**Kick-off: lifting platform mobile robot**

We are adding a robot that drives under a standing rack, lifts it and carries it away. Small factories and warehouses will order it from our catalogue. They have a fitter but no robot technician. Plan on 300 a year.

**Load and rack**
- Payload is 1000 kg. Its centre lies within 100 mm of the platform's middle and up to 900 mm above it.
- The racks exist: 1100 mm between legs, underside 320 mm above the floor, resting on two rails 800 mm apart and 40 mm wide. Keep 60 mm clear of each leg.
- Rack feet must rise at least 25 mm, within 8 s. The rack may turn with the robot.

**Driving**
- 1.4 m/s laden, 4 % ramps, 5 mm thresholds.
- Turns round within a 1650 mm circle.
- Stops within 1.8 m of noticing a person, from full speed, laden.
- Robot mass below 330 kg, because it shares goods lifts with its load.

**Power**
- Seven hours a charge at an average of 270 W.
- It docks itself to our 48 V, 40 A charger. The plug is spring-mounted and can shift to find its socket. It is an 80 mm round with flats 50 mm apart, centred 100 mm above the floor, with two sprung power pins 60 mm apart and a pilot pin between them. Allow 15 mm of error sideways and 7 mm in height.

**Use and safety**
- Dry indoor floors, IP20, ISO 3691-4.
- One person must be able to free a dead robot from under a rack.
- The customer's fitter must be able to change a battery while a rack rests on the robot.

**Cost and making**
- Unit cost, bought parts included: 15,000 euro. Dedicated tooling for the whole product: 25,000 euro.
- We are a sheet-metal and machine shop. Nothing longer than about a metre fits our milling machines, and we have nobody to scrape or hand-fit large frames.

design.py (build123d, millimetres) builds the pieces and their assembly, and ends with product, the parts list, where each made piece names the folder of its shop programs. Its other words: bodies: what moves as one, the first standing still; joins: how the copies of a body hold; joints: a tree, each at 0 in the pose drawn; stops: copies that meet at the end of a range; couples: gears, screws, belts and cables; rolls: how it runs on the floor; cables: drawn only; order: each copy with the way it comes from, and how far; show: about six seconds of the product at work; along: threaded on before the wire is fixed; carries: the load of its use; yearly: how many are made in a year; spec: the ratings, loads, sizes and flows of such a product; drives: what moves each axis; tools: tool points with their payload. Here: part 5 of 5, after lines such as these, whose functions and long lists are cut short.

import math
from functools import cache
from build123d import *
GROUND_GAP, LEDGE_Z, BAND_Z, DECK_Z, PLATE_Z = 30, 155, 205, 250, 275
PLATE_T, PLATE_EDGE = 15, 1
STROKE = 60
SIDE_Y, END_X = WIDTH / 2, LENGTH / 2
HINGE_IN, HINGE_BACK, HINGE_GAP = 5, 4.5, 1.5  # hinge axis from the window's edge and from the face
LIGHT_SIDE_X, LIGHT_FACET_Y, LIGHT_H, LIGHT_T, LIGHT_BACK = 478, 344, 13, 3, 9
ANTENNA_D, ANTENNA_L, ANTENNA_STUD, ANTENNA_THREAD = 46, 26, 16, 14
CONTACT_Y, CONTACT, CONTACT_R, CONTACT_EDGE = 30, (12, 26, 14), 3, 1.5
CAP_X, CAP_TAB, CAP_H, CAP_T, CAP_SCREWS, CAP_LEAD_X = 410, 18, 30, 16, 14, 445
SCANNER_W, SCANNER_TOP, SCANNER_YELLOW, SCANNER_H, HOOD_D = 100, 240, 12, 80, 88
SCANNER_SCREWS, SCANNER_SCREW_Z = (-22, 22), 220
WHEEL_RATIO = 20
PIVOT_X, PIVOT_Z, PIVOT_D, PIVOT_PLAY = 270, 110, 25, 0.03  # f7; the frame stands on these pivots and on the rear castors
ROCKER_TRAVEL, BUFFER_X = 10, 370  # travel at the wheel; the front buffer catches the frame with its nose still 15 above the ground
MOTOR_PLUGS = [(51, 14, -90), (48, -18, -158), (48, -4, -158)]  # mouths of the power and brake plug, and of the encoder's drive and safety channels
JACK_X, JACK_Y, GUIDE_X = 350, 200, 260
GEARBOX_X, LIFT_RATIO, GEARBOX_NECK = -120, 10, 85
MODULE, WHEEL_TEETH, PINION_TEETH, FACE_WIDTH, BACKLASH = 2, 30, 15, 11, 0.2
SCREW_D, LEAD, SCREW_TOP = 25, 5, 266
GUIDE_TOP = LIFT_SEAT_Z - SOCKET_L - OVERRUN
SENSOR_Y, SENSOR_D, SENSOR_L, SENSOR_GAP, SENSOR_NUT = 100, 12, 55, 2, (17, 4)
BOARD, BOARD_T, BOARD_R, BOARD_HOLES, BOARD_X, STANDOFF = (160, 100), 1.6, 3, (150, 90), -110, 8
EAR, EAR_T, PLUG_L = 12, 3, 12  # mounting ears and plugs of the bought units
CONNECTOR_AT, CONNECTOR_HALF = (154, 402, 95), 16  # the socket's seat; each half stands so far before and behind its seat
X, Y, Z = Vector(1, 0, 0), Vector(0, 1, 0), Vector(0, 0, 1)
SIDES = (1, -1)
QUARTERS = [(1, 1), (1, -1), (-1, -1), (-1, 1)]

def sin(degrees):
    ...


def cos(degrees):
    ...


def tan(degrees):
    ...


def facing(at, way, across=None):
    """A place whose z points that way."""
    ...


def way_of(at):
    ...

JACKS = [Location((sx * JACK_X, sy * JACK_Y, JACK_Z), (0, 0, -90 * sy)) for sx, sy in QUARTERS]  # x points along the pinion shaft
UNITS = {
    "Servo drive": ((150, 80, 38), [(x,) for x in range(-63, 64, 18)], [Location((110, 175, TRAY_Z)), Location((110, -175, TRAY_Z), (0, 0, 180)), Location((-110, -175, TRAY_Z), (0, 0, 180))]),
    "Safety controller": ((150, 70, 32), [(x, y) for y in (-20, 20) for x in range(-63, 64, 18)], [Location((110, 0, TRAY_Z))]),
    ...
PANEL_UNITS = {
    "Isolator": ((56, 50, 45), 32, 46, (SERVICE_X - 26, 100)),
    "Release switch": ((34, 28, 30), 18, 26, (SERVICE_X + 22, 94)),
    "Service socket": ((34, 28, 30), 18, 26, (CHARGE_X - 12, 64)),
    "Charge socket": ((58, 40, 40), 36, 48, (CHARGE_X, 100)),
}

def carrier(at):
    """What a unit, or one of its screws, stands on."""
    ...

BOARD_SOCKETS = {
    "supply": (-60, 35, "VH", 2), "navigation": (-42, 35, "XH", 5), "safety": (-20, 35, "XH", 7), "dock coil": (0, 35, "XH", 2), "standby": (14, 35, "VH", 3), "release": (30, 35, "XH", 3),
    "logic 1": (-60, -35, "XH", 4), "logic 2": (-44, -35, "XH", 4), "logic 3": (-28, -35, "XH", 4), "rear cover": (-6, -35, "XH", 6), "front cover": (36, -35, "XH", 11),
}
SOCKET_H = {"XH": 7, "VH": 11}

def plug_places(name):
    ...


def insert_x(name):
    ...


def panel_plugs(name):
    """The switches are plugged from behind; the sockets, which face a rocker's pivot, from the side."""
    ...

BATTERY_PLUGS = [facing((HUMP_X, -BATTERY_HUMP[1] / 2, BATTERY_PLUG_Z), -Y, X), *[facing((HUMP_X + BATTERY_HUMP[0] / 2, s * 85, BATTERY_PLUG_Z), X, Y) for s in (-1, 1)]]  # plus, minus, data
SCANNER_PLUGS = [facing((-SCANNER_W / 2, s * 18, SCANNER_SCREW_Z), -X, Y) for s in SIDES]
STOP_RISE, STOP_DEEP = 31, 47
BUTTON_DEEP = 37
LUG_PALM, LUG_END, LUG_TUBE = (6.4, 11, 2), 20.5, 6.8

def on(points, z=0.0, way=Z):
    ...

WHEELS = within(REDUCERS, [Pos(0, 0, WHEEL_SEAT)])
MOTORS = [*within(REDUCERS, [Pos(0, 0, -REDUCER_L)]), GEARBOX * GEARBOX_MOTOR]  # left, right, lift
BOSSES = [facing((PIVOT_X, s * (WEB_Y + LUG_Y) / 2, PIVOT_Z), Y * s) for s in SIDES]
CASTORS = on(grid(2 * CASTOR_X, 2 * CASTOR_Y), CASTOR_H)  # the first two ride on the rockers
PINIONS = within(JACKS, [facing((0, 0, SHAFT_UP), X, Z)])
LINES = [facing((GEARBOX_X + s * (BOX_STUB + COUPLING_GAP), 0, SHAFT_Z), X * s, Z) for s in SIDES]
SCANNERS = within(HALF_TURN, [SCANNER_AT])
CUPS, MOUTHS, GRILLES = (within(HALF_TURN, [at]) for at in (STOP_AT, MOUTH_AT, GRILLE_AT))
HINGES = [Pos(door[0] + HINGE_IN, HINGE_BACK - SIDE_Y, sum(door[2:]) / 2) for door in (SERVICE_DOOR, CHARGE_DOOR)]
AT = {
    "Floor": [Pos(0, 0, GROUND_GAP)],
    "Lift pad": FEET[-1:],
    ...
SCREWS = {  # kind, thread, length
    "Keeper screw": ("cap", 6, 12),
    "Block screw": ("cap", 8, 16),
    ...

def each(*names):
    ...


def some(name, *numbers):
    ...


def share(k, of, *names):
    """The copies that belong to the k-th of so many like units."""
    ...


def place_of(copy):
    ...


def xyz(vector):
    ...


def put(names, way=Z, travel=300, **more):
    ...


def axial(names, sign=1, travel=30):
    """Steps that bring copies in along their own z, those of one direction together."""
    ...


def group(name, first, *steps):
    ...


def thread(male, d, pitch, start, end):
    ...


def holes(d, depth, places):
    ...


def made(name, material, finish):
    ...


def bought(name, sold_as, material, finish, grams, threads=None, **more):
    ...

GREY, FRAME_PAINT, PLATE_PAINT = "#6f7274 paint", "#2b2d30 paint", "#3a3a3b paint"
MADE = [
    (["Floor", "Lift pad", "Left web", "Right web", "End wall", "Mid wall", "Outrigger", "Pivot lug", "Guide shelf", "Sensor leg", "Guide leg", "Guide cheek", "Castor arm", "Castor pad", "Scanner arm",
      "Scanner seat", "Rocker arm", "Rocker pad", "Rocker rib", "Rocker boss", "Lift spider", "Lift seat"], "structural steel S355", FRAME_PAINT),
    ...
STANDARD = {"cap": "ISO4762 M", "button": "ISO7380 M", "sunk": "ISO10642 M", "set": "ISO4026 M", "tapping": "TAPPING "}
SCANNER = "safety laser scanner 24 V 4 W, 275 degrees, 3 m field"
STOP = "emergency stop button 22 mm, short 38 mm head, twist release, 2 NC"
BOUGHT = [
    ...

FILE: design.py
    bought("Stop nut", STOP, "PA6", "grey plastic", 4, [thread(False, 22, 1.5, (0, 0, 0), (0, 0, 6))]),
    bought("Stop contacts", STOP, "PA6", "grey plastic", 28),
    bought("Antenna", "Wi-Fi puck antenna 46 mm, M16 stud", "ABS", "#2e2e2e plastic", 45, [thread(True, ANTENNA_STUD, 1.5, (0, 0, 0), (0, 0, -ANTENNA_THREAD))]),
    bought("Antenna nut", "hex lock nut M16x1.5", "brass", "nickel", 3, [thread(False, ANTENNA_STUD, 1.5, (0, 0, 0), (0, 0, 2.8))]),
    {"Pilot nut": {"bought": "ISO4032 M3"}},
    bought("Contact washer", "large washer ISO 7093 M6, 18 x 1.6, brass", "brass", "brass", 3),
    bought("Cable lug", "bare ring terminal 10 mm2, M6", "copper, tinned", "tin", 3.6),
    bought("Camera washer", "heavy washer DIN 7349 M5, 15 x 2", "steel", "zinc steel", 2.4),
    bought("Camera", "3D camera 5 V 2 W, USB", "aluminium", "black paint", 75, holes(5, 12, on([(s * CONTACT_Y, 0) for s in SIDES], 0, -Z))),
    bought("Bumper", "self-adhesive safety edge 26 x 15, 24 V, cut to length", "rubber EPDM", "#2d2d2d rubber", 420),
    bought("Bumper cap", "end cap for safety edge 26 x 15", "PA6", "#2d2d2d plastic", 14),
    bought("Scanner base", SCANNER, "aluminium", "yellow paint", 220),
    bought("Scanner head", SCANNER, "aluminium and PC", "black plastic", 450, holes(5, 9, [facing((u, s * SCANNER_W / 2, SCANNER_SCREW_Z), Y * s) for s in SIDES for u in SCANNER_SCREWS])),
]
# Every metric screw is bought with a locking patch on its thread, DIN 267-28
PAINTED_HEADS = {"Ring screw": "blackened steel", "Hatch screw": "blackened steel", "Bumper screw": "blackened steel", "Panel screw": GREY, "Corner screw": GREY}
PIECES = {
    **{k: v for names, material, finish in MADE for name in names for k, v in made(name, material, finish).items()},
    **{k: v for entry in BOUGHT for k, v in entry.items()},
    **{name: {"bought": f"{STANDARD[kind]}{d}x{length}", **({"finish": PAINTED_HEADS[name]} if name in PAINTED_HEADS else {})} for name, (kind, d, length) in SCREWS.items()},
}

TWO, FOUR, EIGHT = (1, 2), (1, 2, 3, 4), range(1, 9)
HANDS = {1: "left", 2: "right"}
ENDS = {1: "front", 2: "rear"}
MOTOR_CASE = ("Motor stator", "Motor brake", "Motor encoder")
COUPLING_PARTS = ("Coupling", "Coupling cap", "Coupling screw", "Shaft key")
BODIES = {
    "frame": ["Floor-1"],
    "platform": each("Top plate", "Ring screw", "Lift spider", "Long tube", "Cross tube", "Middle tube", "Tube cap", "Post sleeve", "Lift seat", "Sensor flag", "Flag screw", "Lift apron", "Apron screw", "Post socket", "Post washer", "Post screw",
                     "Guide post", "Stop washer", "Stop washer screw", "Lift buffer", "Seat cushion", "Head shim", "Head screw", "Jack head", "Ball nut", "Nut screw"),
    **{f"{hand} rocker": share(k, 2, "Rocker arm", "Rocker pad", "Rocker rib", "Rocker boss", "Pivot bush", "Reducer case", "Reducer screw", "Reducer dowel") + share(k, 4, "Castor plate", "Castor washer", "Castor screw") + share(k, 3, *MOTOR_CASE, "Motor screw") for k, hand in HANDS.items()},
    **{f"{hand} wheel": share(k, 2, "Reducer output", "Wheel hub", "Tyre", "Wheel screw") for k, hand in HANDS.items()},
    **{f"{hand} rotor": [f"Motor rotor-{k}", f"Reducer sun-{k}"] for k, hand in HANDS.items()},
    **{f"swivel {k}": [f"Castor fork-{k}"] for k in FOUR},
    **{f"castor {k}": [f"Castor wheel-{k}"] for k in EIGHT},
    **{f"screw {k}": share(k, 4, "Ball screw", "Thrust cone", "Screw circlip", "Gear key", "Bevel wheel", "Jack shim", "Jack spacer", "Top bearing inner") for k in FOUR},
    **{f"pinion {k}": share(k, 4, "Pinion shaft", "Pinion bearing inner", "Pinion circlip", "Pinion key", "Bevel pinion", "Pinion washer", "Pinion screw") + share(k, 8, *COUPLING_PARTS) + [f"Bevel box shaft-{k}"] for k in FOUR},
    **{f"{end} shaft": [shaft, f"Gearbox shaft-{k}", f"Bevel box shaft-{4 + k}"] + share(2 + k, 4, *COUPLING_PARTS) for (k, end), shaft in zip(ENDS.items(), ("Long shaft-1", "Short shaft-1"))},
    "lift rotor": ["Motor rotor-3", "Gearbox input-1"],
    "service door": ["Service door-1", "Hinge leaf-1"],
    "charge door": ["Charge door-1", "Hinge leaf-2"],
}


def hinge(name, carrier, at, axis, **more):
    return {"name": name, "type": "hinge", "on": carrier, "moves": name, "at": xyz(at.position), "axis": xyz(axis), **more}


ROCK = round(math.degrees(math.atan2(ROCKER_TRAVEL, PIVOT_X)), 1)
DOOR_SWING = round(2 * math.degrees(math.atan2(HINGE_IN, HINGE_BACK)))
DOORS = (("service door", "Service door-1", "Rear skirt-1"), ("charge door", "Charge door-1", "Front skirt-1"))
JOINTS = [
    {"name": "lift", "type": "slide", "on": "frame", "moves": "platform", "at": [GUIDE_X, JACK_Y, GUIDE_TOP], "axis": [0, 0, 1], "range": [0, STROKE]},
    # A rocker swings where the floor has a step or a dip
    *[hinge(f"{hand} rocker", "frame", BOSSES[k - 1], Y, range=[-ROCK, ROCK], holds_by="load") for k, hand in HANDS.items()],
    *[hinge(f"{hand} wheel", f"{hand} rocker", WHEELS[k - 1], Y) for k, hand in HANDS.items()],
    *[hinge(f"{hand} rotor", f"{hand} rocker", MOTORS[k - 1], Y) for k, hand in HANDS.items()],
    *[hinge(f"swivel {k}", f"{HANDS[k]} rocker" if k in HANDS else "frame", CASTORS[k - 1], Z) for k in FOUR],
    *[hinge(f"castor {k}", f"swivel {(k + 1) // 2}", AT["Castor wheel"][k - 1], Y) for k in EIGHT],
    *[hinge(f"screw {k}", "frame", JACKS[k - 1], Z) for k in FOUR],
    *[hinge(f"pinion {k}", "frame", PINIONS[k - 1], way_of(PINIONS[k - 1])) for k in FOUR],
    *[hinge(f"{end} shaft", "frame", LINES[k - 1], way_of(LINES[k - 1])) for k, end in ENDS.items()],
    hinge("lift rotor", "frame", MOTORS[2], Y),
    # A shut door is held by its latch's magnet, 15 N, and let go by pushing it in 1.8; the joint leaves out that travel
    *[hinge(name, "frame", at, -Z, range=[0, DOOR_SWING], holds_by="hand") for (name, _, _), at in zip(DOORS, HINGES)],
]
STOPS_AT = [
    *[{"joint": "lift", "at": at, "between": [f"Lift buffer-{k}", "Guide bush-1"]} for at, k in ((0, 5), (STROKE, 1))],
    *[{"joint": f"{hand} rocker", "at": s * ROCK, "between": [f"Rocker arm-{k}", f"Buffer-{2 * k - (s > 0)}"]} for k, hand in HANDS.items() for s in SIDES],
    *[{"joint": name, "at": at, "between": [door, other]} for k, (name, door, frame) in enumerate(DOORS) for at, other in ((0, f"Latch plunger-{k + 1}"), (DOOR_SWING, frame))],
]
COUPLES = [
    *[{"follows": f"{hand} rotor", "drive": f"{hand} wheel", "ratio": WHEEL_RATIO, "between": [f"Reducer sun-{k}", f"Reducer output-{k}"], "unit": True} for k, hand in HANDS.items()],
    *[{"follows": f"screw {k}", "drive": "lift", "ratio": -360 / LEAD, "between": [f"Ball screw-{k}", f"Ball nut-{k}"], "unit": True} for k in FOUR],
    *[{"follows": f"pinion {k}", "drive": f"screw {k}", "ratio": WHEEL_TEETH / PINION_TEETH, "between": [f"Bevel pinion-{k}", f"Bevel wheel-{k}"]} for k in FOUR],
    *[{"follows": f"{end} shaft", "drive": f"pinion {n}", "ratio": -1, "between": [f"Bevel box shaft-{4 + k}", f"Bevel box shaft-{n}"], "unit": True} for k, end in ENDS.items() for n in (2 * k - 1, 2 * k)],
    *[{"follows": "lift rotor", "drive": f"{end} shaft", "ratio": LIFT_RATIO, "between": ["Gearbox input-1", f"Gearbox shaft-{k}"], "unit": True} for k, end in ENDS.items()],
]

# Frames are MIG welded, covers TIG welded and dressed; the studs are capacitor-discharge welded
WEBS = ("Left web-1", "Right web-1")
SKIRTS = ("Front skirt-1", "Rear skirt-1")
PANELS = ("Service panel-1", "Charge panel-1")
WELDS = [
    *[(copy, "Floor-1") for copy in each("Lift pad", "Left web", "Right web", "End wall", "Mid wall", "Outrigger", "Pivot lug", "Sensor leg", "Guide leg", "Guide cheek", "Fork pillar", "Battery tray")],
    *[(wall, web) for wall in each("End wall", "Mid wall") for web in WEBS],
    *[(rigger, other) for k in TWO for rigger in share(k, 2, "Outrigger") for other in (WEBS[k - 1], f"Pivot lug-{k}")],
    *[(cheek, other) for k in FOUR for cheek in share(k, 4, "Guide cheek") for other in (WEBS[QUARTERS[k - 1][1] < 0], f"Guide leg-{k}", f"Guide shelf-{k}")],
    *[(f"Guide shelf-{k}", other) for k in FOUR for other in (WEBS[QUARTERS[k - 1][1] < 0], f"Guide leg-{k}")],
    ("Sensor leg-1", "Guide leg-1"),
    *zip(each("Castor arm"), WEBS),
    *[(copy, f"End wall-{k}") for k in TWO for copy in share(k, 2, "Cover pillar", "Scanner arm")],
    *[(f"Scanner arm-{k}", other) for k in TWO for other in (WEBS[k - 1], f"Scanner seat-{k}")],
    *zip(each("Rocker pad", "Castor pad"), each("Rocker arm") + some("Castor arm", 2, 1)),
    *zip(each("Shaft hood"), each("Jack hood")),
    *zip(each("Latch sleeve"), PANELS),
    *[(f"Rocker boss-{k}", f"Rocker arm-{k}") for k in TWO],
    *[(f"Rocker rib-{k}", f"{other}-{k}") for k in TWO for other in ("Rocker arm", "Rocker pad")],
    ("Lift spider-1", "Middle tube-1"),
    *[(long, cross) for long in each("Long tube") for cross in each("Cross tube", "Middle tube")],
    *[pair for name in ("Lift seat", "Tube cap", "Post sleeve") for pair in zip(each(name), some("Long tube", 1, 2, 2, 1))],
    *[(f"Plug plate-{k}", other) for k in TWO for other in (SKIRTS[k - 1], f"Ledge-{k}")],
    *[(f"Ledge-{k}", other) for k in TWO for other in (SKIRTS[k - 1], f"Slot wall-{k}")],
    *[pair for k in TWO for pair in zip(share(k, 2, "Nut tab"), (SKIRTS[k - 1], f"Scanner wall-{k}", SKIRTS[k - 1], f"Slot wall-{k}"))],
    *[(plate, SKIRTS[0]) for plate in each("Nut plate")],
    *[(stud, SKIRTS[k - 1]) for k in TWO for stud in share(k, 2, "Weld stud")],
    *[pair for k, (_, door, frame) in enumerate(DOORS) for pair in ((f"Hinge leaf-{k + 1}", door), (f"Hinge base-{k + 1}", frame))],
    *[(copy, "Deck-1") for copy in each("Band wall", "Corner backing")],
    *zip(each("Scanner wall"), each("Short band floor")),
    *[pair for k in TWO for pair in ((f"Long band floor-{k}", f"Band wall-{k}"), (f"Short band floor-{k}", f"Band wall-{3 - k}"), (f"Corner wall-{k}", f"Corner top-{k}"), (f"Hatch lip-{k}", f"Wheel hatch-{k}"))],
]
PRESSED = [
    *zip(each("Latch barrel"), each("Latch sleeve")),
    *zip(each("Guide post"), each("Post socket")),
    *[(dowel, f"Rocker arm-{k}") for k in TWO for dowel in share(k, 2, "Reducer dowel")],
    *[(bush, f"Rocker boss-{k}") for k in TWO for bush in share(k, 2, "Pivot bush")],
    *[(f"{a}-{k}", f"{b}-{k}") for k in FOUR for a, b in (("Thrust cup", "Jack housing"), ("Thrust cone", "Ball screw"), ("Top bearing inner", "Ball screw"), ("Top bearing outer", "Jack cap"))],
    *[(ring, f"{seat}-{k}") for k in FOUR for name, seat in (("Pinion bearing inner", "Pinion shaft"), ("Pinion bearing outer", "Pinion carrier")) for ring in share(k, 4, name)],
]
GLUED = [
    *[pair for k in FOUR for pair in ((f"Light strip-{k}", SKIRTS[k > 2]), (f"Light lens-{k}", f"Light strip-{k}"))],
    *[(f"Bumper-{k}", SKIRTS[k - 1]) for k in TWO],
    *zip(each("Lift buffer"), each("Stop washer", "Post socket")),
]
CLIPPED = [
    *zip(each("Pinion circlip", "Screw circlip"), each("Pinion shaft", "Ball screw")),
    *[(trim, WEBS[k - 1]) for k in TWO for trim in share(k, 2, "Long trim", "Small trim")],
    *[(trim, wall) for n, wall in enumerate(("End wall-1", "Mid wall-1", "End wall-2", "Mid wall-2"), 1) for trim in share(n, 4, "Wall trim")],
    *[(trim, "Tray-1") for trim in each("Tray trim")],
]
LINE_ENDS = ["Gearbox shaft-1", "Long shaft-1", "Long shaft-1", "Bevel box shaft-5", "Gearbox shaft-2", "Short shaft-1", "Short shaft-1", "Bevel box shaft-6"]
CLAMPED = zip(each("Coupling cap"), [*[f"{shaft}-{k}" for k in FOUR for shaft in ("Pinion shaft", "Bevel box shaft")], *LINE_ENDS])
JOINS = [[a, b, how] for pairs, how in ((WELDS, "weld"), (PRESSED, "press"), (GLUED, "glue"), (CLIPPED, "snap"), (CLAMPED, "clamp")) for a, b in pairs]


def chassis_steps():
    return [
        {"put": ["Floor-1"]},
        put(each("Lift pad", "Guide cheek")), put(each("Guide leg")), put(each("Sensor leg", "Mid wall", "End wall", "Battery tray")),
        *[put(web, Y * s, 60) for web, s in zip(WEBS, SIDES)],
        put(each("Pivot lug")), put(each("Outrigger")), put(each("Fork pillar")),
        *[{"put": [f"Guide shelf-{k}"], "path": [xyz(Y * -35 * sy), xyz(Z * 300)]} for k, (_, sy) in enumerate(QUARTERS, 1)],
        put(each("Castor arm"), -X, 60), put(each("Castor pad"), -X, 120), *axial(each("Cover pillar")),
        *[put(f"Scanner arm-{k}", X * SIDES[k - 1], 60) for k in TWO], put(each("Scanner seat")),
        *axial(each("Long trim", "Small trim", "Wall trim"), 1, 12),
        put("Drag strap-1", -Z, 20), *axial(["Drag screw-1"]),
    ]


def castor_steps(k):
    washers = [{"put": [washer], "path": [xyz(Z * -8), xyz(Y * 8 * side), xyz(Z * -130)]} for washer, (_, side) in zip(share(k, 4, "Castor washer"), QUARTERS)]
    return [put(share(k, 4, "Castor plate", "Castor fork", "Castor wheel"), -Z, 150), *washers, *axial(share(k, 4, "Castor screw"), 1, 130)]


def drive_steps(k):
    """A rocker is swung in under the scanner's arm."""
    hand, out = HANDS[k], Y * SIDES[k - 1]
    return [
        group(f"{hand} rocker", f"Rocker arm-{k}", put(f"Rocker boss-{k}", out, 100), put(f"Rocker pad-{k}", X, 120), put(f"Rocker rib-{k}", -Z, 40), *axial(share(k, 2, "Pivot bush", "Reducer dowel"))),
        put(f"@{hand} rocker", out, 250, turn={"at": xyz(CASTORS[k - 1].position - X * 25), "axis": xyz(Y), "angle": 20}),
        put(f"Pivot pin-{k}", out, 130), put(f"Keeper-{k}", -Z, 20), *axial(share(k, 2, "Keeper screw")), *castor_steps(k),
        *[step for n in (2 * k - 1, 2 * k) for step in (group(f"buffer {n}", f"Buffer block-{n}", put(f"Buffer-{n}", -Z, 20)), put(f"@buffer {n}", out, 200))],
        {"put": share(k, 2, "Block screw"), "path": [xyz(out * -50), xyz(Z * 300)]},
    ]


def wheel_steps(k):
    """Gearmotor and wheel go in through the hatch of the finished body, as they do in service."""
    hand, out = HANDS[k], Y * SIDES[k - 1]
    return [
        group(f"{hand} gearmotor", share(k, 2, "Reducer case", "Reducer output", "Reducer sun"), put(share(k, 3, *MOTOR_CASE, "Motor rotor"), -out, 50), *axial(share(k, 3, "Motor screw"))),
        put(f"@{hand} gearmotor", out, 420), *axial(share(k, 2, "Reducer screw"), 1, 170),
        put(share(k, 2, "Wheel hub", "Tyre"), out, 140), *axial(share(k, 2, "Wheel screw"), 1, 130),
    ]


def jack_steps(k):
    """The near bearing is pressed onto the bare pinion shaft, flush with its shoulder, and goes into the carrier under a sleeve on its outer ring.
    The shaft then stands with that shoulder on the anvil, and a sleeve that bears on both rings presses the far bearing home."""
    out = way_of(PINIONS[k - 1])
    near, far = ([f"Pinion bearing {ring}-{2 * k - n}" for ring in ("inner", "outer")] for n in (1, 0))
    return [
        group(f"pinion shaft {k}", f"Pinion shaft-{k}", put(near, -out, 40), put(f"Pinion key-{k}", -Z, 10)),
        group(f"pinion {k}", f"Pinion carrier-{k}", put(f"@pinion shaft {k}", -out, 120), put(far, out, 70), put(f"Pinion circlip-{k}", out, 70), put(f"Shaft key-{k}", -Z, 10),
              put(f"Bevel pinion-{k}", -out, 30), put(f"Pinion washer-{k}", -out, 10), put(f"Pinion screw-{k}", -out, 15)),
        group(f"cap {k}", f"Jack cap-{k}", put(share(k, 4, "Top bearing inner", "Top bearing outer"), -Z, 20)),
        group(f"spindle {k}", share(k, 4, "Ball screw", "Ball nut"), put(f"Jack head-{k}", Z, 120), *axial(share(k, 4, "Nut screw")), put(f"@cap {k}", -Z, 100), put(f"Jack spacer-{k}", -Z, 80),
              put(f"Jack shim-{2 * k - 1}", -Z, 45), put(f"Gear key-{k}", -out, 10), put(f"Bevel wheel-{k}", -Z, 40), put(f"Jack shim-{2 * k}", -Z, 25), put(f"Thrust cone-{k}", -Z, 25), put(f"Screw circlip-{k}", -Z, 10)),
        group(f"jack {k}", f"Jack housing-{k}", put(f"Thrust cup-{k}", Z, 80), put(f"@spindle {k}", Z, 90), *axial(share(k, 4, "Jack cap screw")),
              put(f"@pinion {k}", out, 30), *axial(share(k, 4, "Carrier screw"))),
    ]


def clamp_steps(n):
    return [put(f"Coupling cap-{n}", Z, 20), *axial(share(n, 16, "Coupling screw"))]


def lift_steps():
    """A setting bar holds the two bases level, 700 apart and at the pad's height, while their set screws are run down and the resin cures.
    Each jack is set to height on the bench, with its key down, by meshing its pinion a tooth on or back, which is 0.17.
    Boxes and jacks are lowered into the open couplings, which line them up before their foot screws are tightened."""
    steps = [
        *[step for k, end in ENDS.items() for step in (group(f"{end} base", f"Lift base-{k}", *axial(share(k, 2, "Levelling screw"))), put(f"@{end} base"))],
        *[{"put": [bed], "in_place": "poured"} for bed in each("Base bed")], *axial(each("Base washer")), *axial(each("Base screw")),
        group("lift gearmotor", each("Gearbox case", "Gearbox input", "Gearbox shaft"), put(share(3, 3, *MOTOR_CASE, "Motor rotor"), -Y, 50), *axial(share(3, 3, "Motor screw"))),
        put("@lift gearmotor"), *axial(share(7, 7, "Foot screw"), 1, 100),
    ]
    for (k, end), shaft in zip(ENDS.items(), ("Long shaft-1", "Short shaft-1")):
        out, inner, outer, jacks = X * SIDES[k - 1], 3 + 2 * k, 4 + 2 * k, (2 * k - 1, 2 * k)
        steps += [
            group(f"{end} shaft", shaft, put(some("Shaft key", inner, outer), -Z, 10), put(some("Coupling", inner, outer), -Z, 30), *clamp_steps(2 * inner), *clamp_steps(2 * outer - 1)),
            {"put": [f"@{end} shaft"], "path": [xyz(out * (495 if k == 1 else 70)), xyz(Z * 300)]}, *clamp_steps(2 * inner - 1),
            group(f"{end} box", [f"Bevel box case-{k}", *some("Bevel box shaft", *jacks, 4 + k)], put(some("Coupling", *jacks), -Z, 30), *[step for n in jacks for step in clamp_steps(2 * n)]),
            put(f"@{end} box"), *clamp_steps(2 * outer), *axial(share(4 + k, 7, "Foot screw"), 1, 100),
            *[step for n in jacks for step in (*jack_steps(n), put(f"@jack {n}"), *clamp_steps(2 * n - 1), *axial(share(n, 7, "Foot screw"), 1, 100))],
            group(f"{end} hood", f"Jack hood-{k}", put(f"Shaft hood-{k}", -out, 10)), put(f"@{end} hood"), *axial(share(k, 3, "Hood screw")),
        ]
    return [*steps, put("Line hood-1"), *axial(share(3, 3, "Hood screw"))]


def electrics_steps():
    def standing(on, *names):
        return [copy for copy in each(*names) if carrier(place_of(copy)) == on]
    return [
        *[group(f"panel {k}", panel, put(f"Latch sleeve-{k}", -Y, 10), put(share(k, 2, "Latch barrel", "Latch plunger"), -Y, 60), put(each(*PANEL_UNITS)[2 * k - 2:2 * k], Y, 30), *axial(share(k, 2, "Socket screw")))
          for k, panel in enumerate(PANELS, 1)],
        put("@panel 1"), put("@panel 2"), *axial(each("Bracket screw")),
        *[step for k in TWO for step in (group(f"sensor {k}", f"Limit sensor-{k}", put(f"Sensor nut-{2 * k - 1}", X, 40)), {"put": [f"@sensor {k}"], "path": [xyz(way) for way in (X * -30, Y * -40, X * 30, Z * 300)]},
                                          put(f"Sensor nut-{2 * k}", X, 28))],
        *[step for k in TWO for step in (group(f"socket {k}", f"Socket bracket-{k}", *axial([f"Cover socket-{k}"]), *axial(share(k, 4, "Connector screw"))), put(f"@socket {k}"))], *axial(each("Socket bracket screw")),
        put(standing("floor", *UNITS)), *axial(standing("wall", *UNITS), 1, 60), *axial(standing("floor", "Ear screw") + standing("wall", "Ear screw")),
        group("tray", "Tray-1", put(each("Tray trim"), Z, 12), put(each("Standoff"), Z, 20), put("Distribution board-1", Z, 20), *axial(each("Board screw")),
              put(standing("tray", *UNITS), Z, 60), *axial(standing("tray", "Ear screw"))),
        put("@tray"), *axial(each("Tray screw")),
    ]


def deck_steps():
    """Each post goes in with its bush. The frame is then laid on the cushions, and the posts, which have found their own places, are clamped to it from above."""
    return [
        *[step for k in FOUR for step in (
            group(f"guide {k}", f"Post socket-{k}", put(f"Lift buffer-{4 + k}", -Z, 10), put(f"Guide post-{k}", -Z, 40), put(share(k, 4, "Guide bush", "Guide sleeve"), -Z, 130),
                  put(f"Lift buffer-{k}", -Z, 10), put(f"Stop washer-{k}", -Z, 10), *axial([f"Stop washer screw-{k}"])),
            put(f"Guide shim-{k}"), put(f"@guide {k}"))],
        *axial(each("Guide screw"), 1, 50), put(each("Seat cushion")),
        group("upper cover", "Deck-1", put(each("Corner backing"), -Z, 20), put(each("Band wall"), -Z, 30), put(each("Long band floor", "Short band floor"), -Z, 30), put(each("Scanner wall"), -Z, 30),
              *axial(some("Nut tab", 2, 6), -1, 15)),
        put("@upper cover", Z, 120), *axial(each("Deck screw")),
        group("lift frame", "Middle tube-1", put("Lift spider-1", Z, 20), *[put(tube, Y * s, 40) for tube, s in zip(each("Long tube"), SIDES)], put(each("Cross tube"), Z, 70), put(each("Lift seat"), -Z, 20),
              *axial(each("Tube cap")), put(each("Post sleeve"), Z, 70), put("Sensor flag-1", -Y, 20), *axial(each("Flag screw")), put(each("Lift apron"), Z, 100), *axial(each("Apron screw"))),
        put("@lift frame", Z, 200), put(each("Head shim", "Post washer"), Z, 70), *axial(each("Head screw", "Post screw"), 1, 100),
    ]


def scanner_steps(k):
    corner, side = way_of(SCANNERS[k - 1] * Rot(0, 90, 0)), way_of(SCANNERS[k - 1] * Rot(-90, 0, 0))
    cheeks = [put(cheek, side * s, 20) for cheek, s in zip(share(k, 2, "Scanner bracket"), SIDES)]
    return [
        group(f"scanner {k}", share(k, 2, "Scanner base", "Scanner head"), *cheeks, *axial(share(k, 2, "Scanner screw"))),
        put(f"@scanner {k}", corner, 180), *axial(share(k, 2, "Scanner bracket screw"), 1, 160),
    ]


def lower_cover_steps(k):
    """A lower cover slides on from its end with all its fittings and leads; its two screws lie in the slot, and its plug enters the socket on the last 14."""
    end, out, door = ENDS[k], X * SIDES[k - 1], 3 - k
    stop = way_of(CUPS[k - 1])
    lights = {n: Vector(QUARTERS[n - 1][0] * cos(54), QUARTERS[n - 1][1] * sin(54)) for n in (2 * k - 1, 2 * k)}
    if k == 1:
        inserts, behind_it = [put(each("Dock contact", "Dock pilot"), out, 60), *axial(each("Pilot screw"))], ("Pilot nut", "Contact washer", "Cable lug", "Contact screw")
        buttons = [put("Button panel-1", Y, 10), *axial(each("Panel screw")), *[put([f"Button body-{n}", f"Button cap-{n}", f"{ring} ring-1"], Y, 45) for n, ring in enumerate(("Reset", "Start", "Power"), 1)], *axial(each("Button nut"), 1, 45)]
    else:
        inserts, behind_it, buttons = [put("Camera-1", out, 60)], ("Camera washer", "Camera screw"), []
    return [
        group(f"{end} funnel", f"Funnel-{k}", *inserts, *[put(each(name), -out, 30) for name in behind_it]),
        group(f"{end} cover", SKIRTS[k - 1], *axial(share(k, 2, "Weld stud")), put(share(door, 2, "Hinge base", "Hinge leaf"), Y, 20), put(DOORS[door - 1][1], -Y, 10),
              put(f"Ledge-{k}", Z, 30), put(f"Slot wall-{k}", Z, 30), put(f"Plug plate-{k}", -Y, 30), *axial(some("Nut tab", 4 * k - 3, 4 * k - 1, 4 * k) + (each("Nut plate") if k == 1 else []), -1, 15),
              *[step for n, way in lights.items() for step in (put(f"Light strip-{n}", -way, 20), put(f"Light lens-{n}", way, 20))],
              put(f"@{end} funnel", -out, 30), put(f"Stop cup-{k}", -stop, 30), *axial(share(k, 2, "Stud nut"), 1, 15),
              put(f"Stop legend-{k}", stop, 30), put(share(k, 2, "Stop body", "Stop head"), stop, 50), put(f"Stop nut-{k}", -stop, 15), put(f"Stop contacts-{k}", -stop, 15),
              *axial([f"Antenna-{k}"]), *axial([f"Antenna nut-{k}"]), *buttons, put(f"Grille-{k}", out, 10), *axial(share(k, 2, "Grille screw"), 1, 12),
              *axial([f"Cover plug-{k}"]), *axial(share(2 + k, 4, "Connector screw"))),
        put(f"@{end} cover", out, END_X), *axial(share(k, 2, "Cover screw"), 1, 160),
        put(f"Bumper-{k}", out, 220), *axial(share(k, 2, "Bumper cap")), *axial(share(k, 2, "Bumper screw")),
    ]


def closing_steps():
    return [
        *[step for k in TWO for step in (group(f"corner {k}", f"Corner top-{k}", put(f"Corner wall-{k}", -Z, 20)), put(f"@corner {k}", Z, 60))], *axial(each("Corner screw")),
        *[step for k in TWO for step in (group(f"hatch {k}", f"Wheel hatch-{k}", put(f"Hatch lip-{k}", Z, 20)), put(f"@hatch {k}", Y * SIDES[k - 1], 90))], *axial(each("Hatch screw")),
        put("Top plate-1", Z, 30), *axial(each("Ring screw")),
    ]


ORDER = [
    *chassis_steps(), *castor_steps(3), *castor_steps(4), *drive_steps(1), *drive_steps(2), *lift_steps(), *electrics_steps(), *deck_steps(), *scanner_steps(1), *scanner_steps(2),
    *[step for k in TWO for step in (put(f"Battery-{k}", X * -SIDES[k - 1], 260), *axial(share(k, 2, "Battery screw")))],
    *lower_cover_steps(1), *lower_cover_steps(2), *wheel_steps(1), *wheel_steps(2), *closing_steps(),
]


# ======== Harness
def port(name, k, n):
    return "frame", AT[name][k - 1] * plug_places(name)[n] * Pos(0, 0, PLUG_L)


def fitted(name, k, at):
    return "frame", AT[name][k - 1] * at


def plugged(name, k, at):
    return fitted(name, k, at * Pos(0, 0, PLUG_L))


def behind(name, k, deep):
    return fitted(name, k, facing((0, 0, -deep), -Z))

def motor(k, n):
    return f"{HANDS[k]} rocker" if k in HANDS else "frame", MOTORS[k - 1] * facing(MOTOR_PLUGS[n], -Z)


def drive(k, use):
    return port("Servo drive", k, ("supply", "motor", "resistor", "encoder", "logic", "safe stop", "CAN in", "CAN out").index(use))


def contactor(k, use):
    """The current goes in at plus and out at minus; the tap brings both out for a precharge circuit."""
    return port("Contactor", k, ("minus", "tap", "plus", "coil").index(use))


def module(name, k, insert, n=None):
    """A lead's mouth at the back of a docking frame: the power module has two, the signal module two rows of four."""
    x, y = (0, 0) if n is None else (0, 16 * n - 8) if insert == "power" else (7 * (n // 4) - 3.5, 8 * (n % 4) - 12)
    return fitted(name, k, facing((insert_x(insert) + x, y, -CONNECTOR_HALF), -Z))


def safety(use):
    return port("Safety controller", 1, (
        "safe speed 3", "safe stop 3", "contactor coil 1", "contactor coil 2", "safe speed 2", "safe stop 2", "precharge coil", "scanner 2",
        "safety", "safe speed 1", "rear stops", "safe stop 1", "front stops", "scanner 1", "low limit", "high limit").index(use))


def socket(name):
    x, y, series, _ = BOARD_SOCKETS[name]
    return fitted("Distribution board", 1, Pos(x, y, BOARD_T + SOCKET_H[series]))


RED, BLACK, ORANGE, GREEN, VIOLET, YELLOW, PALE = (f"{colour} rubber" for colour in ("#c02020", "black", "#f07818", "#2f8f46", "#6a3fa0", "#e0c020", "#9a9a9a"))
LUG_MOUTH = facing((LUG_END, 0, LUG_TUBE / 2), X)
LIGHT_LEAD = facing((LIGHT_SIDE_X + 5, SIDE_Y - LIGHT_BACK, 0), -Y)
WIRING = {  # diameter, jacket, from, to
    "battery plus": (8, RED, plugged("Battery", 1, BATTERY_PLUGS[0]), port("Fuse", 1, 1)),
    "fused plus": (8, RED, port("Fuse", 1, 0), plugged("Isolator", 1, panel_plugs("Isolator")[0])),
    "isolated plus": (8, RED, plugged("Isolator", 1, panel_plugs("Isolator")[1]), port("Bus block", 1, 8)),
    "contactor feed": (8, RED, port("Bus block", 1, 9), contactor(2, "plus")),
    "contactor link": (8, RED, contactor(2, "minus"), contactor(1, "plus")),
    "switched plus": (8, RED, contactor(1, "minus"), port("Bus block", 1, 0)),
    "battery link": (8, BLACK, plugged("Battery", 1, BATTERY_PLUGS[1]), plugged("Battery", 2, BATTERY_PLUGS[0])),
    "battery minus": (8, BLACK, plugged("Battery", 2, BATTERY_PLUGS[1]), port("Bus block", 1, 6)),
    "precharge": (5, RED, contactor(1, "tap"), port("Precharge relay", 1, 0)),
    **{f"drive supply {k}": (9, BLACK, port("Bus block", 1, 4 - k), drive(k, "supply")) for k in (1, 2, 3)},
    **{f"motor {k}": (10, ORANGE, drive(k, "motor"), motor(k, 0)) for k in (1, 2, 3)},
    **{f"encoder {k}": (4.5, GREEN, drive(k, "encoder"), motor(k, 1)) for k in (1, 2, 3)},
    **{f"safe speed {k}": (4.5, YELLOW, safety(f"safe speed {k}"), motor(k, 2)) for k in (1, 2, 3)},
    **{f"logic {k}": (4, PALE, socket(f"logic {k}"), drive(k, "logic")) for k in (1, 2, 3)},
    "resistor": (6, PALE, drive(3, "resistor"), port("Brake resistor", 1, 0)),
    "dock feed": (7, RED, module("Cover socket", 1, "power", 1), contactor(3, "plus")),
    "dock switched": (7, RED, contactor(3, "minus"), port("Bus block", 1, 11)),
    "dock return": (7, BLACK, module("Cover socket", 1, "power", 0), port("Bus block", 1, 7)),
    "dock coil": (4, PALE, socket("dock coil"), contactor(3, "coil")),
    "charge socket": (10, BLACK, plugged("Charge socket", 1, panel_plugs("Charge socket")[0]), port("Bus block", 1, 4)),
    "converter in": (6, BLACK, port("Bus block", 1, 10), port("Converter", 1, 0)),
    "converter out": (5, BLACK, port("Converter", 1, 1), socket("supply")),
    "standby": (4, BLACK, socket("standby"), port("Standby battery", 1, 0)),
    "release": (4, PALE, socket("release"), plugged("Release switch", 1, panel_plugs("Release switch")[0])),
    "navigation": (5, PALE, socket("navigation"), port("Navigation controller", 1, 0)),
    "safety": (5, PALE, socket("safety"), safety("safety")),
    "CAN 1": (4, VIOLET, port("Navigation controller", 1, 1), drive(1, "CAN in")),
    "CAN 2": (4, VIOLET, drive(1, "CAN out"), drive(2, "CAN in")),
    "CAN 3": (4, VIOLET, drive(2, "CAN out"), drive(3, "CAN in")),
    "CAN battery 1": (4, VIOLET, drive(3, "CAN out"), plugged("Battery", 1, BATTERY_PLUGS[2])),
    "CAN battery 2": (4, VIOLET, port("Navigation controller", 1, 8), plugged("Battery", 2, BATTERY_PLUGS[2])),
    **{f"safe stop {k}": (5, YELLOW, safety(f"safe stop {k}"), drive(k, "safe stop")) for k in (1, 2, 3)},
    **{f"contactor coil {k}": (4, YELLOW, safety(f"contactor coil {k}"), contactor(k, "coil")) for k in TWO},
    "precharge coil": (4, YELLOW, safety("precharge coil"), port("Precharge relay", 1, 1)),
    **{f"scanner {k}": (5, YELLOW, safety(f"scanner {k}"), plugged("Scanner head", k, SCANNER_PLUGS[0])) for k in TWO},
    **{f"scanner data {k}": (5, GREEN, port("Navigation controller", 1, n), plugged("Scanner head", k, SCANNER_PLUGS[1])) for k, n in ((1, 5), (2, 4))},
    **{f"{end} stops": (5, YELLOW, safety(f"{end} stops"), module("Cover socket", k, "signal", n)) for (k, end), n in zip(ENDS.items(), (3, 0))},
    **{f"{end} cover": (d, PALE, socket(f"{end} cover"), module("Cover socket", k, "signal", n)) for (k, end), d, n in zip(ENDS.items(), (6, 4), (1, 2))},
    "radio": (5, GREEN, port("Navigation controller", 1, 2), port("Radio", 1, 1)),
    **{f"radio {k}": (3, BLACK, port("Radio", 1, n), module("Cover socket", k, "coaxial")) for k, n in ((1, 2), (2, 0))},
    "camera data": (4, BLACK, port("Navigation controller", 1, 3), module("Cover socket", 2, "USB")),
    "speaker": (3, BLACK, port("Navigation controller", 1, 6), port("Speaker", 1, 0)),
    "service socket": (5, GREEN, port("Navigation controller", 1, 9), plugged("Service socket", 1, panel_plugs("Service socket")[0])),
    **{name: (4, YELLOW, safety(name), behind("Limit sensor", k, SENSOR_L)) for k, name in ((1, "low limit"), (2, "high limit"))},
    # The leads that stay on the lower covers
    **{f"dock {pole}": (7, jacket, module("Cover plug", 1, "power", k - 1), fitted("Cable lug", k, LUG_MOUTH)) for k, pole, jacket in ((1, "plus", RED), (2, "minus", BLACK))},
    "dock pilot": (3, PALE, module("Cover plug", 1, "signal", 0), behind("Pilot screw", 1, SCREWS["Pilot screw"][2])),
    "camera": (4, BLACK, module("Cover plug", 2, "USB"), behind("Camera", 1, 0)),
    **{f"stop {k}": (4, YELLOW, module("Cover plug", k, "signal", 5), fitted("Stop contacts", k, facing((5, 0, -STOP_DEEP), -Z))) for k in TWO},
    **{f"bumper {k}": (3, YELLOW, module("Cover plug", k, "signal", n), fitted("Bumper cap", cap, facing((CAP_LEAD_X - CAP_X, 0, 0), -Z))) for k, n, cap in ((1, 3, 1), (2, 0, 4))},
    **{f"antenna {k}": (3, BLACK, module("Cover plug", k, "coaxial"), behind("Antenna", k, ANTENNA_THREAD)) for k in TWO},
    **{f"light {k}": (3, PALE, module("Cover plug", (k + 1) // 2, "signal", n), fitted("Light strip", k, LIGHT_LEAD)) for k, n in zip(FOUR, (7, 6, 7, 4))},
    **{f"button {k}": (3.5, PALE, module("Cover plug", 1, "signal", n), behind("Button body", k, BUTTON_DEEP)) for k, n in zip((1, 2, 3), (2, 1, 4))},
}
BEND = 3.6  # radius of a bend, in diameters
ROUTES = {  # length out of the first plug, corners, length into the second
    "battery plus": (11, (-295, -335, 150), 22),
    "fused plus": (31, (-255, -360, 105), 40),
    "isolated plus": (11, (-327, -278, 153), (-302, -158, 146), 48),
    "contactor feed": (83, (-309, -236, 175), (-335, -294, 157), 21),
    "contactor link": (30, 30),
    "switched plus": (14, (-155, -285, 185), (-185, -160, 120), 22),
    "battery link": (155, (-40, 35, 225), (280, 75, 160), 43),
    "battery minus": (106, (210, 45, 175), (-210, 45, 190), 28),
    "precharge": (51, (-80, -265, 180), 50),
    "drive supply 1": (75, (-190, 5, 215), (-5, 60, 230), 18),
    "drive supply 2": (24, (-185, -95, 120), (-150, -100, 145), 38),
    "drive supply 3": (21, (-233, -84, 183), (-50, -76, 159), 10),
    "motor 1": (36, (-139, 86, 190), (-136, 90, 114), 45),
    "motor 2": (40, (125, -90, 114), 45),
    "motor 3": (36, (25, -86, 184), (25, -220, 180), 48),
    "encoder 1": (11, (39, 50, 82), 17),
    "encoder 2": (11, (137, -50, 82), 17),
    "encoder 3": (21, (-90, -110, 155), (-90, -250, 135), 22),
    "safe speed 1": (17, (49, 70, 225), (49, 70, 155), (23, 50, 96), 17),
    "safe speed 2": (17, (125, -70, 225), (125, -70, 140), (110, -50, 96), 17),
    "safe speed 3": (21, (-40, -235, 170), 23),
    "logic 1": (31, 26),
    "logic 2": (29, 21),
    "logic 3": (22, (-110, -90, 180), 12),
    "resistor": (9, (-100, -80, 155), (-155, 75, 140), 14),
    "dock feed": (32, (126, 358, 194), (98, 267, 190), 22),
    "dock switched": (22, (0, 83, 164), (-139, 41, 213), 60),
    "dock return": (39, (125, 299, 188), (67, 261, 169), (-152, 46, 213), 91),
    "dock coil": (16, (-40, 60, 190), 11),
    "charge socket": (33, (340, -350, 145), (95, -270, 195), (-140, -235, 170), (-175, -190, 120), 34),
    "converter in": (62, (-325, 280, 155), 8),
    "converter out": (5, (-205, 285, 175), 17),
    "standby": (18, (-315, -95, 175), (-480, -60, 185), 15),
    "release": (16, (-185, -160, 210), (-200, -240, 180), (-205, -280, 185), 8),
    "navigation": (12, (-80, 20, 225), 21),
    "safety": (19, 22),
    "CAN 1": (21, 19),
    "CAN 2": (5, (105, 15, 225), 3),
    "CAN 3": (15, (-65, -110, 215), 15),
    "CAN battery 1": (86, 29),
    "CAN battery 2": (18, (320, -85, 230), 32),
    "safe stop 1": (10, (110, 35, 230), 6),
    "safe stop 2": (13, (120, -50, 235), 8),
    "safe stop 3": (27, 12),
    "contactor coil 1": (20, (5, -90, 195), (-30, -130, 155), (-90, -240, 130), (-150, -300, 125), 13),
    "contactor coil 2": (20, (-20, -212, 197), (-118, -270, 111), 17),
    "precharge coil": (17, (145, -55, 220), 7),
    "scanner 1": (31, (395, 125, 175), (430, 255, 220), 5),
    "scanner 2": (29, (-245, -130, 205), (-340, -260, 175), (-390, -325, 220), 17),
    "scanner data 1": (26, (395, 160, 175), (445, 260, 220), 10),
    "scanner data 2": (23, (-390, -130, 175), (-430, -230, 215), 13),
    "front stops": (25, (205, 165, 180), (155, 310, 170), 27),
    "rear stops": (19, (25, 110, 230), (-50, 210, 180), (-105, 295, 175), 16),
    "front cover": (22, (104, 217, 209), (121, 238, 177), (127, 322, 171), 25),
    "rear cover": (20, (-135, 270, 115), 32),
    "radio": (18, (100, 20, 245), 13),
    "radio 1": (17, (-25, 145, 175), (130, 330, 185), 14),
    "radio 2": (9, (-150, 115, 160), 13),
    "camera data": (17, (-72, 238, 166), (-109, 291, 173), 13),
    "speaker": (25, (400, 80, 175), (470, 30, 205), 7),
    "service socket": (31, (218, -163, 204), (195, -251, 172), (201, -330, 189), 18),
    "low limit": (18, (170, 55, 220), 48),
    "high limit": (20, (185, 45, 220), 9),
    "dock plus": (42, (530, 310, 145), 119),
    "dock minus": (27, (560, 310, 140), (620, -85, 145), 20),
    "dock pilot": (29, (475, 320, 150), (575, 195, 150), 11),
    "camera": (4, (-440, 360, 150), (-575, 200, 135), 14),
    "stop 1": (22, (330, 365, 100), (550, 350, 135), (545, 265, 120), 18),
    "stop 2": (43, (-575, 265, 150), (-575, -195, 110), 18),
    "bumper 1": (100, 9),
    "bumper 2": (89, 9),
    "antenna 1": (69, (475, 355, 150), (580, 200, 150), (580, -160, 130), 6),
    "antenna 2": (3, (-455, 320, 145), 4),
    "light 1": (189, 8),
    "light 2": (55, (395, 380, 140), (575, 295, 150), (640, -185, 150), 4),
    "light 3": (32, (-485, 295, 150), (-575, 200, 150), (-575, -200, 150), 3),
    "light 4": (188, 8),
    "button 1": (101, 28),
    "button 2": (59, 12),
    "button 3": (4, 29),
}


def cable(name):
    """A cable leaves each plug straight and rounds its corners; at a rocker its last bend rides with the motor."""
    d, jacket, (_, start), (body, end) = WIRING[name]
    lead, *corners, tail = ROUTES[name]
    line = [start.position, start.position + way_of(start) * lead, *map(Vector, corners), end.position + way_of(end) * tail, end.position]
    ways = [(b - a).normalized() for a, b in zip(line, line[1:])]
    points = [(line[0], ways[0])]
    for corner, a, b in zip(line[1:], ways, ways[1:]):
        back = BEND * d * tan(a.get_angle(b) / 2)
        points += [(corner - a * back, a), (corner + b * back, b)]
    points.append((line[-1], ways[-1]))
    points = [(at, way) for (at, way), (after, _) in zip(points, points[1:]) if (after - at).length > d or at == line[0]] + points[-1:]
    return {"d": d, "finish": jacket, "through": [[body if n >= len(points) - 2 else "frame", xyz(at), xyz(way)] for n, (at, way) in enumerate(points)]}


# 48 V, two battery modules in series, 51.2 V and 2.05 kWh, 100 A fuse, isolator, bus block: 16 mm2 leads (battery link, battery plus, fused plus, isolated plus, battery minus).
# 48 V switched, 100 A: through both contactors in series (contactor feed, contactor link, switched plus) and 40 A branch fuses to each drive (drive supply, 2 x 4 mm2).
#   Contactor 2 closes first; the precharge relay, across contactor 1 (precharge, precharge coil), fills the drives' 6 mF at 1.1 A; contactor 1 closes 1.5 s later on 0.3 V.
# 48 V charging, 40 A: dock contacts (dock plus, dock minus, dock feed, dock return) through the third contactor (dock switched, dock coil), or the charge socket.
#   The board closes that contactor only while the charger's plug puts 24 V on the pilot (dock pilot).
# 24 V 10 A, converter: to the distribution board (converter in, converter out). Its power switch and fuses feed the navigation controller (navigation, 2 A), the safety controller (safety, 2 A)
#   and the drives' logic and brakes (logic 1 to 3, 3 A), so that drives and encoders stay alive through a stop.
#   The power button turns that switch on and the processor holds it; pressed again, the computers shut down and it lets go. The converter alone then draws 1 W; the isolator cuts that too.
# 24 V 2 Ah, standby battery, charged from the board (standby): through the release switch behind the service door (release) to the drives' brake release inputs (logic 1 to 3).
#   Each logic socket has both release lines, and a lead is wired only to that of its own drive, so it works in any of the three.
#   With the robot dead or stopped, it frees both wheels, or the lift while it is held; the drives' dynamic brakes keep the speed down, and the safety controller holds the torque off meanwhile.
# 3.3 V 0.5 A, on the board: its processor and CAN transceiver.
# Left, right and lift motor, 20 A, 60 A peak: servo drives 1, 2, 3; 4 mm2 cores and the 24 V brake pair in motor 1 to 3; encoders in encoder 1 to 3.
#   A laden stop returns 1.6 kJ, at 1.7 kW at first, to the battery or, if that is full, to the 2 ohm resistor on drive 3 (resistor).
# CAN: navigation controller, the three drives, the modules' management boards (CAN 1 to 3, CAN battery 1, 2); the board and the safety controller join it in their own leads.
# Safety controller inputs: two scanners (scanner, with their 24 V), the safety channel of all three encoders (safe speed), both outputs of each lift sensor (low limit, high limit),
#   two stop buttons and two bumpers (stop, bumper, then front stops, rear stops), both contactors' mirror contacts (contactor coil), and by way of the board the reset button and the release switch.
#   A welded contactor blocks the next start.
# Safety controller outputs: safe stop 1 and safe torque off at each drive, on two channels each (safe stop), both contactor coils (contactor coil) and the precharge relay.
#   A stop button, a bumper or a person in a field makes the drives brake at 1.0 m/s2, with 65 N m a wheel when laden, while the controller watches the ramp: 1.5 m from full speed, with its 0.15 s to react.
#   At standstill it takes the torque off, which drops the brakes, and after a stop button it opens the contactors too. It does both at once if a drive leaves the ramp, and after 1.8 s in any case.
#   Only then, or when the supply fails, do the brakes take work: 0.7 kJ each at most. Each day, and after such a stop, the drives test them with 3.2 N m; one that slips blocks the start.
#   It picks the scanners' fields by the wheels' speed and direction and by the lift. Lift down: the fields of the bare robot. Lift up: the laden fields, as wide as the rack, with its four legs cut out.
#   With the lift between the two, or its sensors and encoder at odds, it allows 0.1 m/s; the short fields, for rack and dock, only under 0.3 m/s. It stops the lift while a person is in a field. Laden, it holds reversing to 1.0 m/s.
# Navigation controller: scanners' data, radio (24 V in its lead) and its two antennas (radio 1, 2, antenna), camera (5 V; camera data, camera), speaker, service socket.
# Distribution board: through front cover and rear cover, four lights (light), three lit buttons (button) and the dock pilot.
# The harness is tied to self-adhesive mounts beside each plug and at every 150; ties, mounts and the 300 of spare lead that lets a wheel motor draw out are left out
CABLES = [cable(name) for name in ROUTES]
product = {
    "name": "Lifting platform robot",
    "yearly": 300,
    "pieces": PIECES,
    "bodies": BODIES,
    "joins": JOINS,
    "joints": JOINTS,
    "stops": STOPS_AT,
    "couples": COUPLES,
    # Wheels: 2.4 N m (7.2 peak) x 20 x 0.94. Lift: 20:1 to screws of 5 lead; the drive's current limit keeps the force within the jacks' rating.
    "drives": [
        *[{"joint": f"{hand} wheel", "by": [f"Motor stator-{k}", f"Motor rotor-{k}"], "rated": 45, "peak": 130, "speed": 900, "brake": True} for k, hand in HANDS.items()],
        {"joint": "lift", "by": ["Motor stator-3", "Motor rotor-3"], "rated": 15000, "peak": 22000, "speed": 12.5, "brake": True},
    ],
    # The load's centre lies within 100 of the plate's middle, and at most 900 above it. The rear castors then stay down up to 2.0 m/s2: the ramp asks 1.0, and the brakes give 1.2.
    "tools": [{"on": "Top plate-1", "at": [0, 0, PLATE_Z + PLATE_T], "payload_kg": 1000}],
    "rolls": {"along": [1, 0, 0], "wheels": [*[[f"{hand} wheel", f"Tyre-{k}"] for k, hand in HANDS.items()], *[[f"castor {k}", f"Castor wheel-{k}"] for k in EIGHT]]},
    "carries": [{"on": ["Top plate-1"], "newtons": 9810}],
    "cables": CABLES,
    "order": ORDER,
    "show": [
        {"move": {"roll": 700}, "seconds": 1.5},
        {"move": {"lift": STROKE}, "seconds": 1.8},
        {"move": {"roll": 0}, "seconds": 1.5},
        {"move": {"lift": 0}, "seconds": 1.2},
    ],
    "spec": {"size": [1330, 952, 290], "grams": 297000, "volts": 48, "watts": 270, "ip": 20, "run_hours": 7},
}
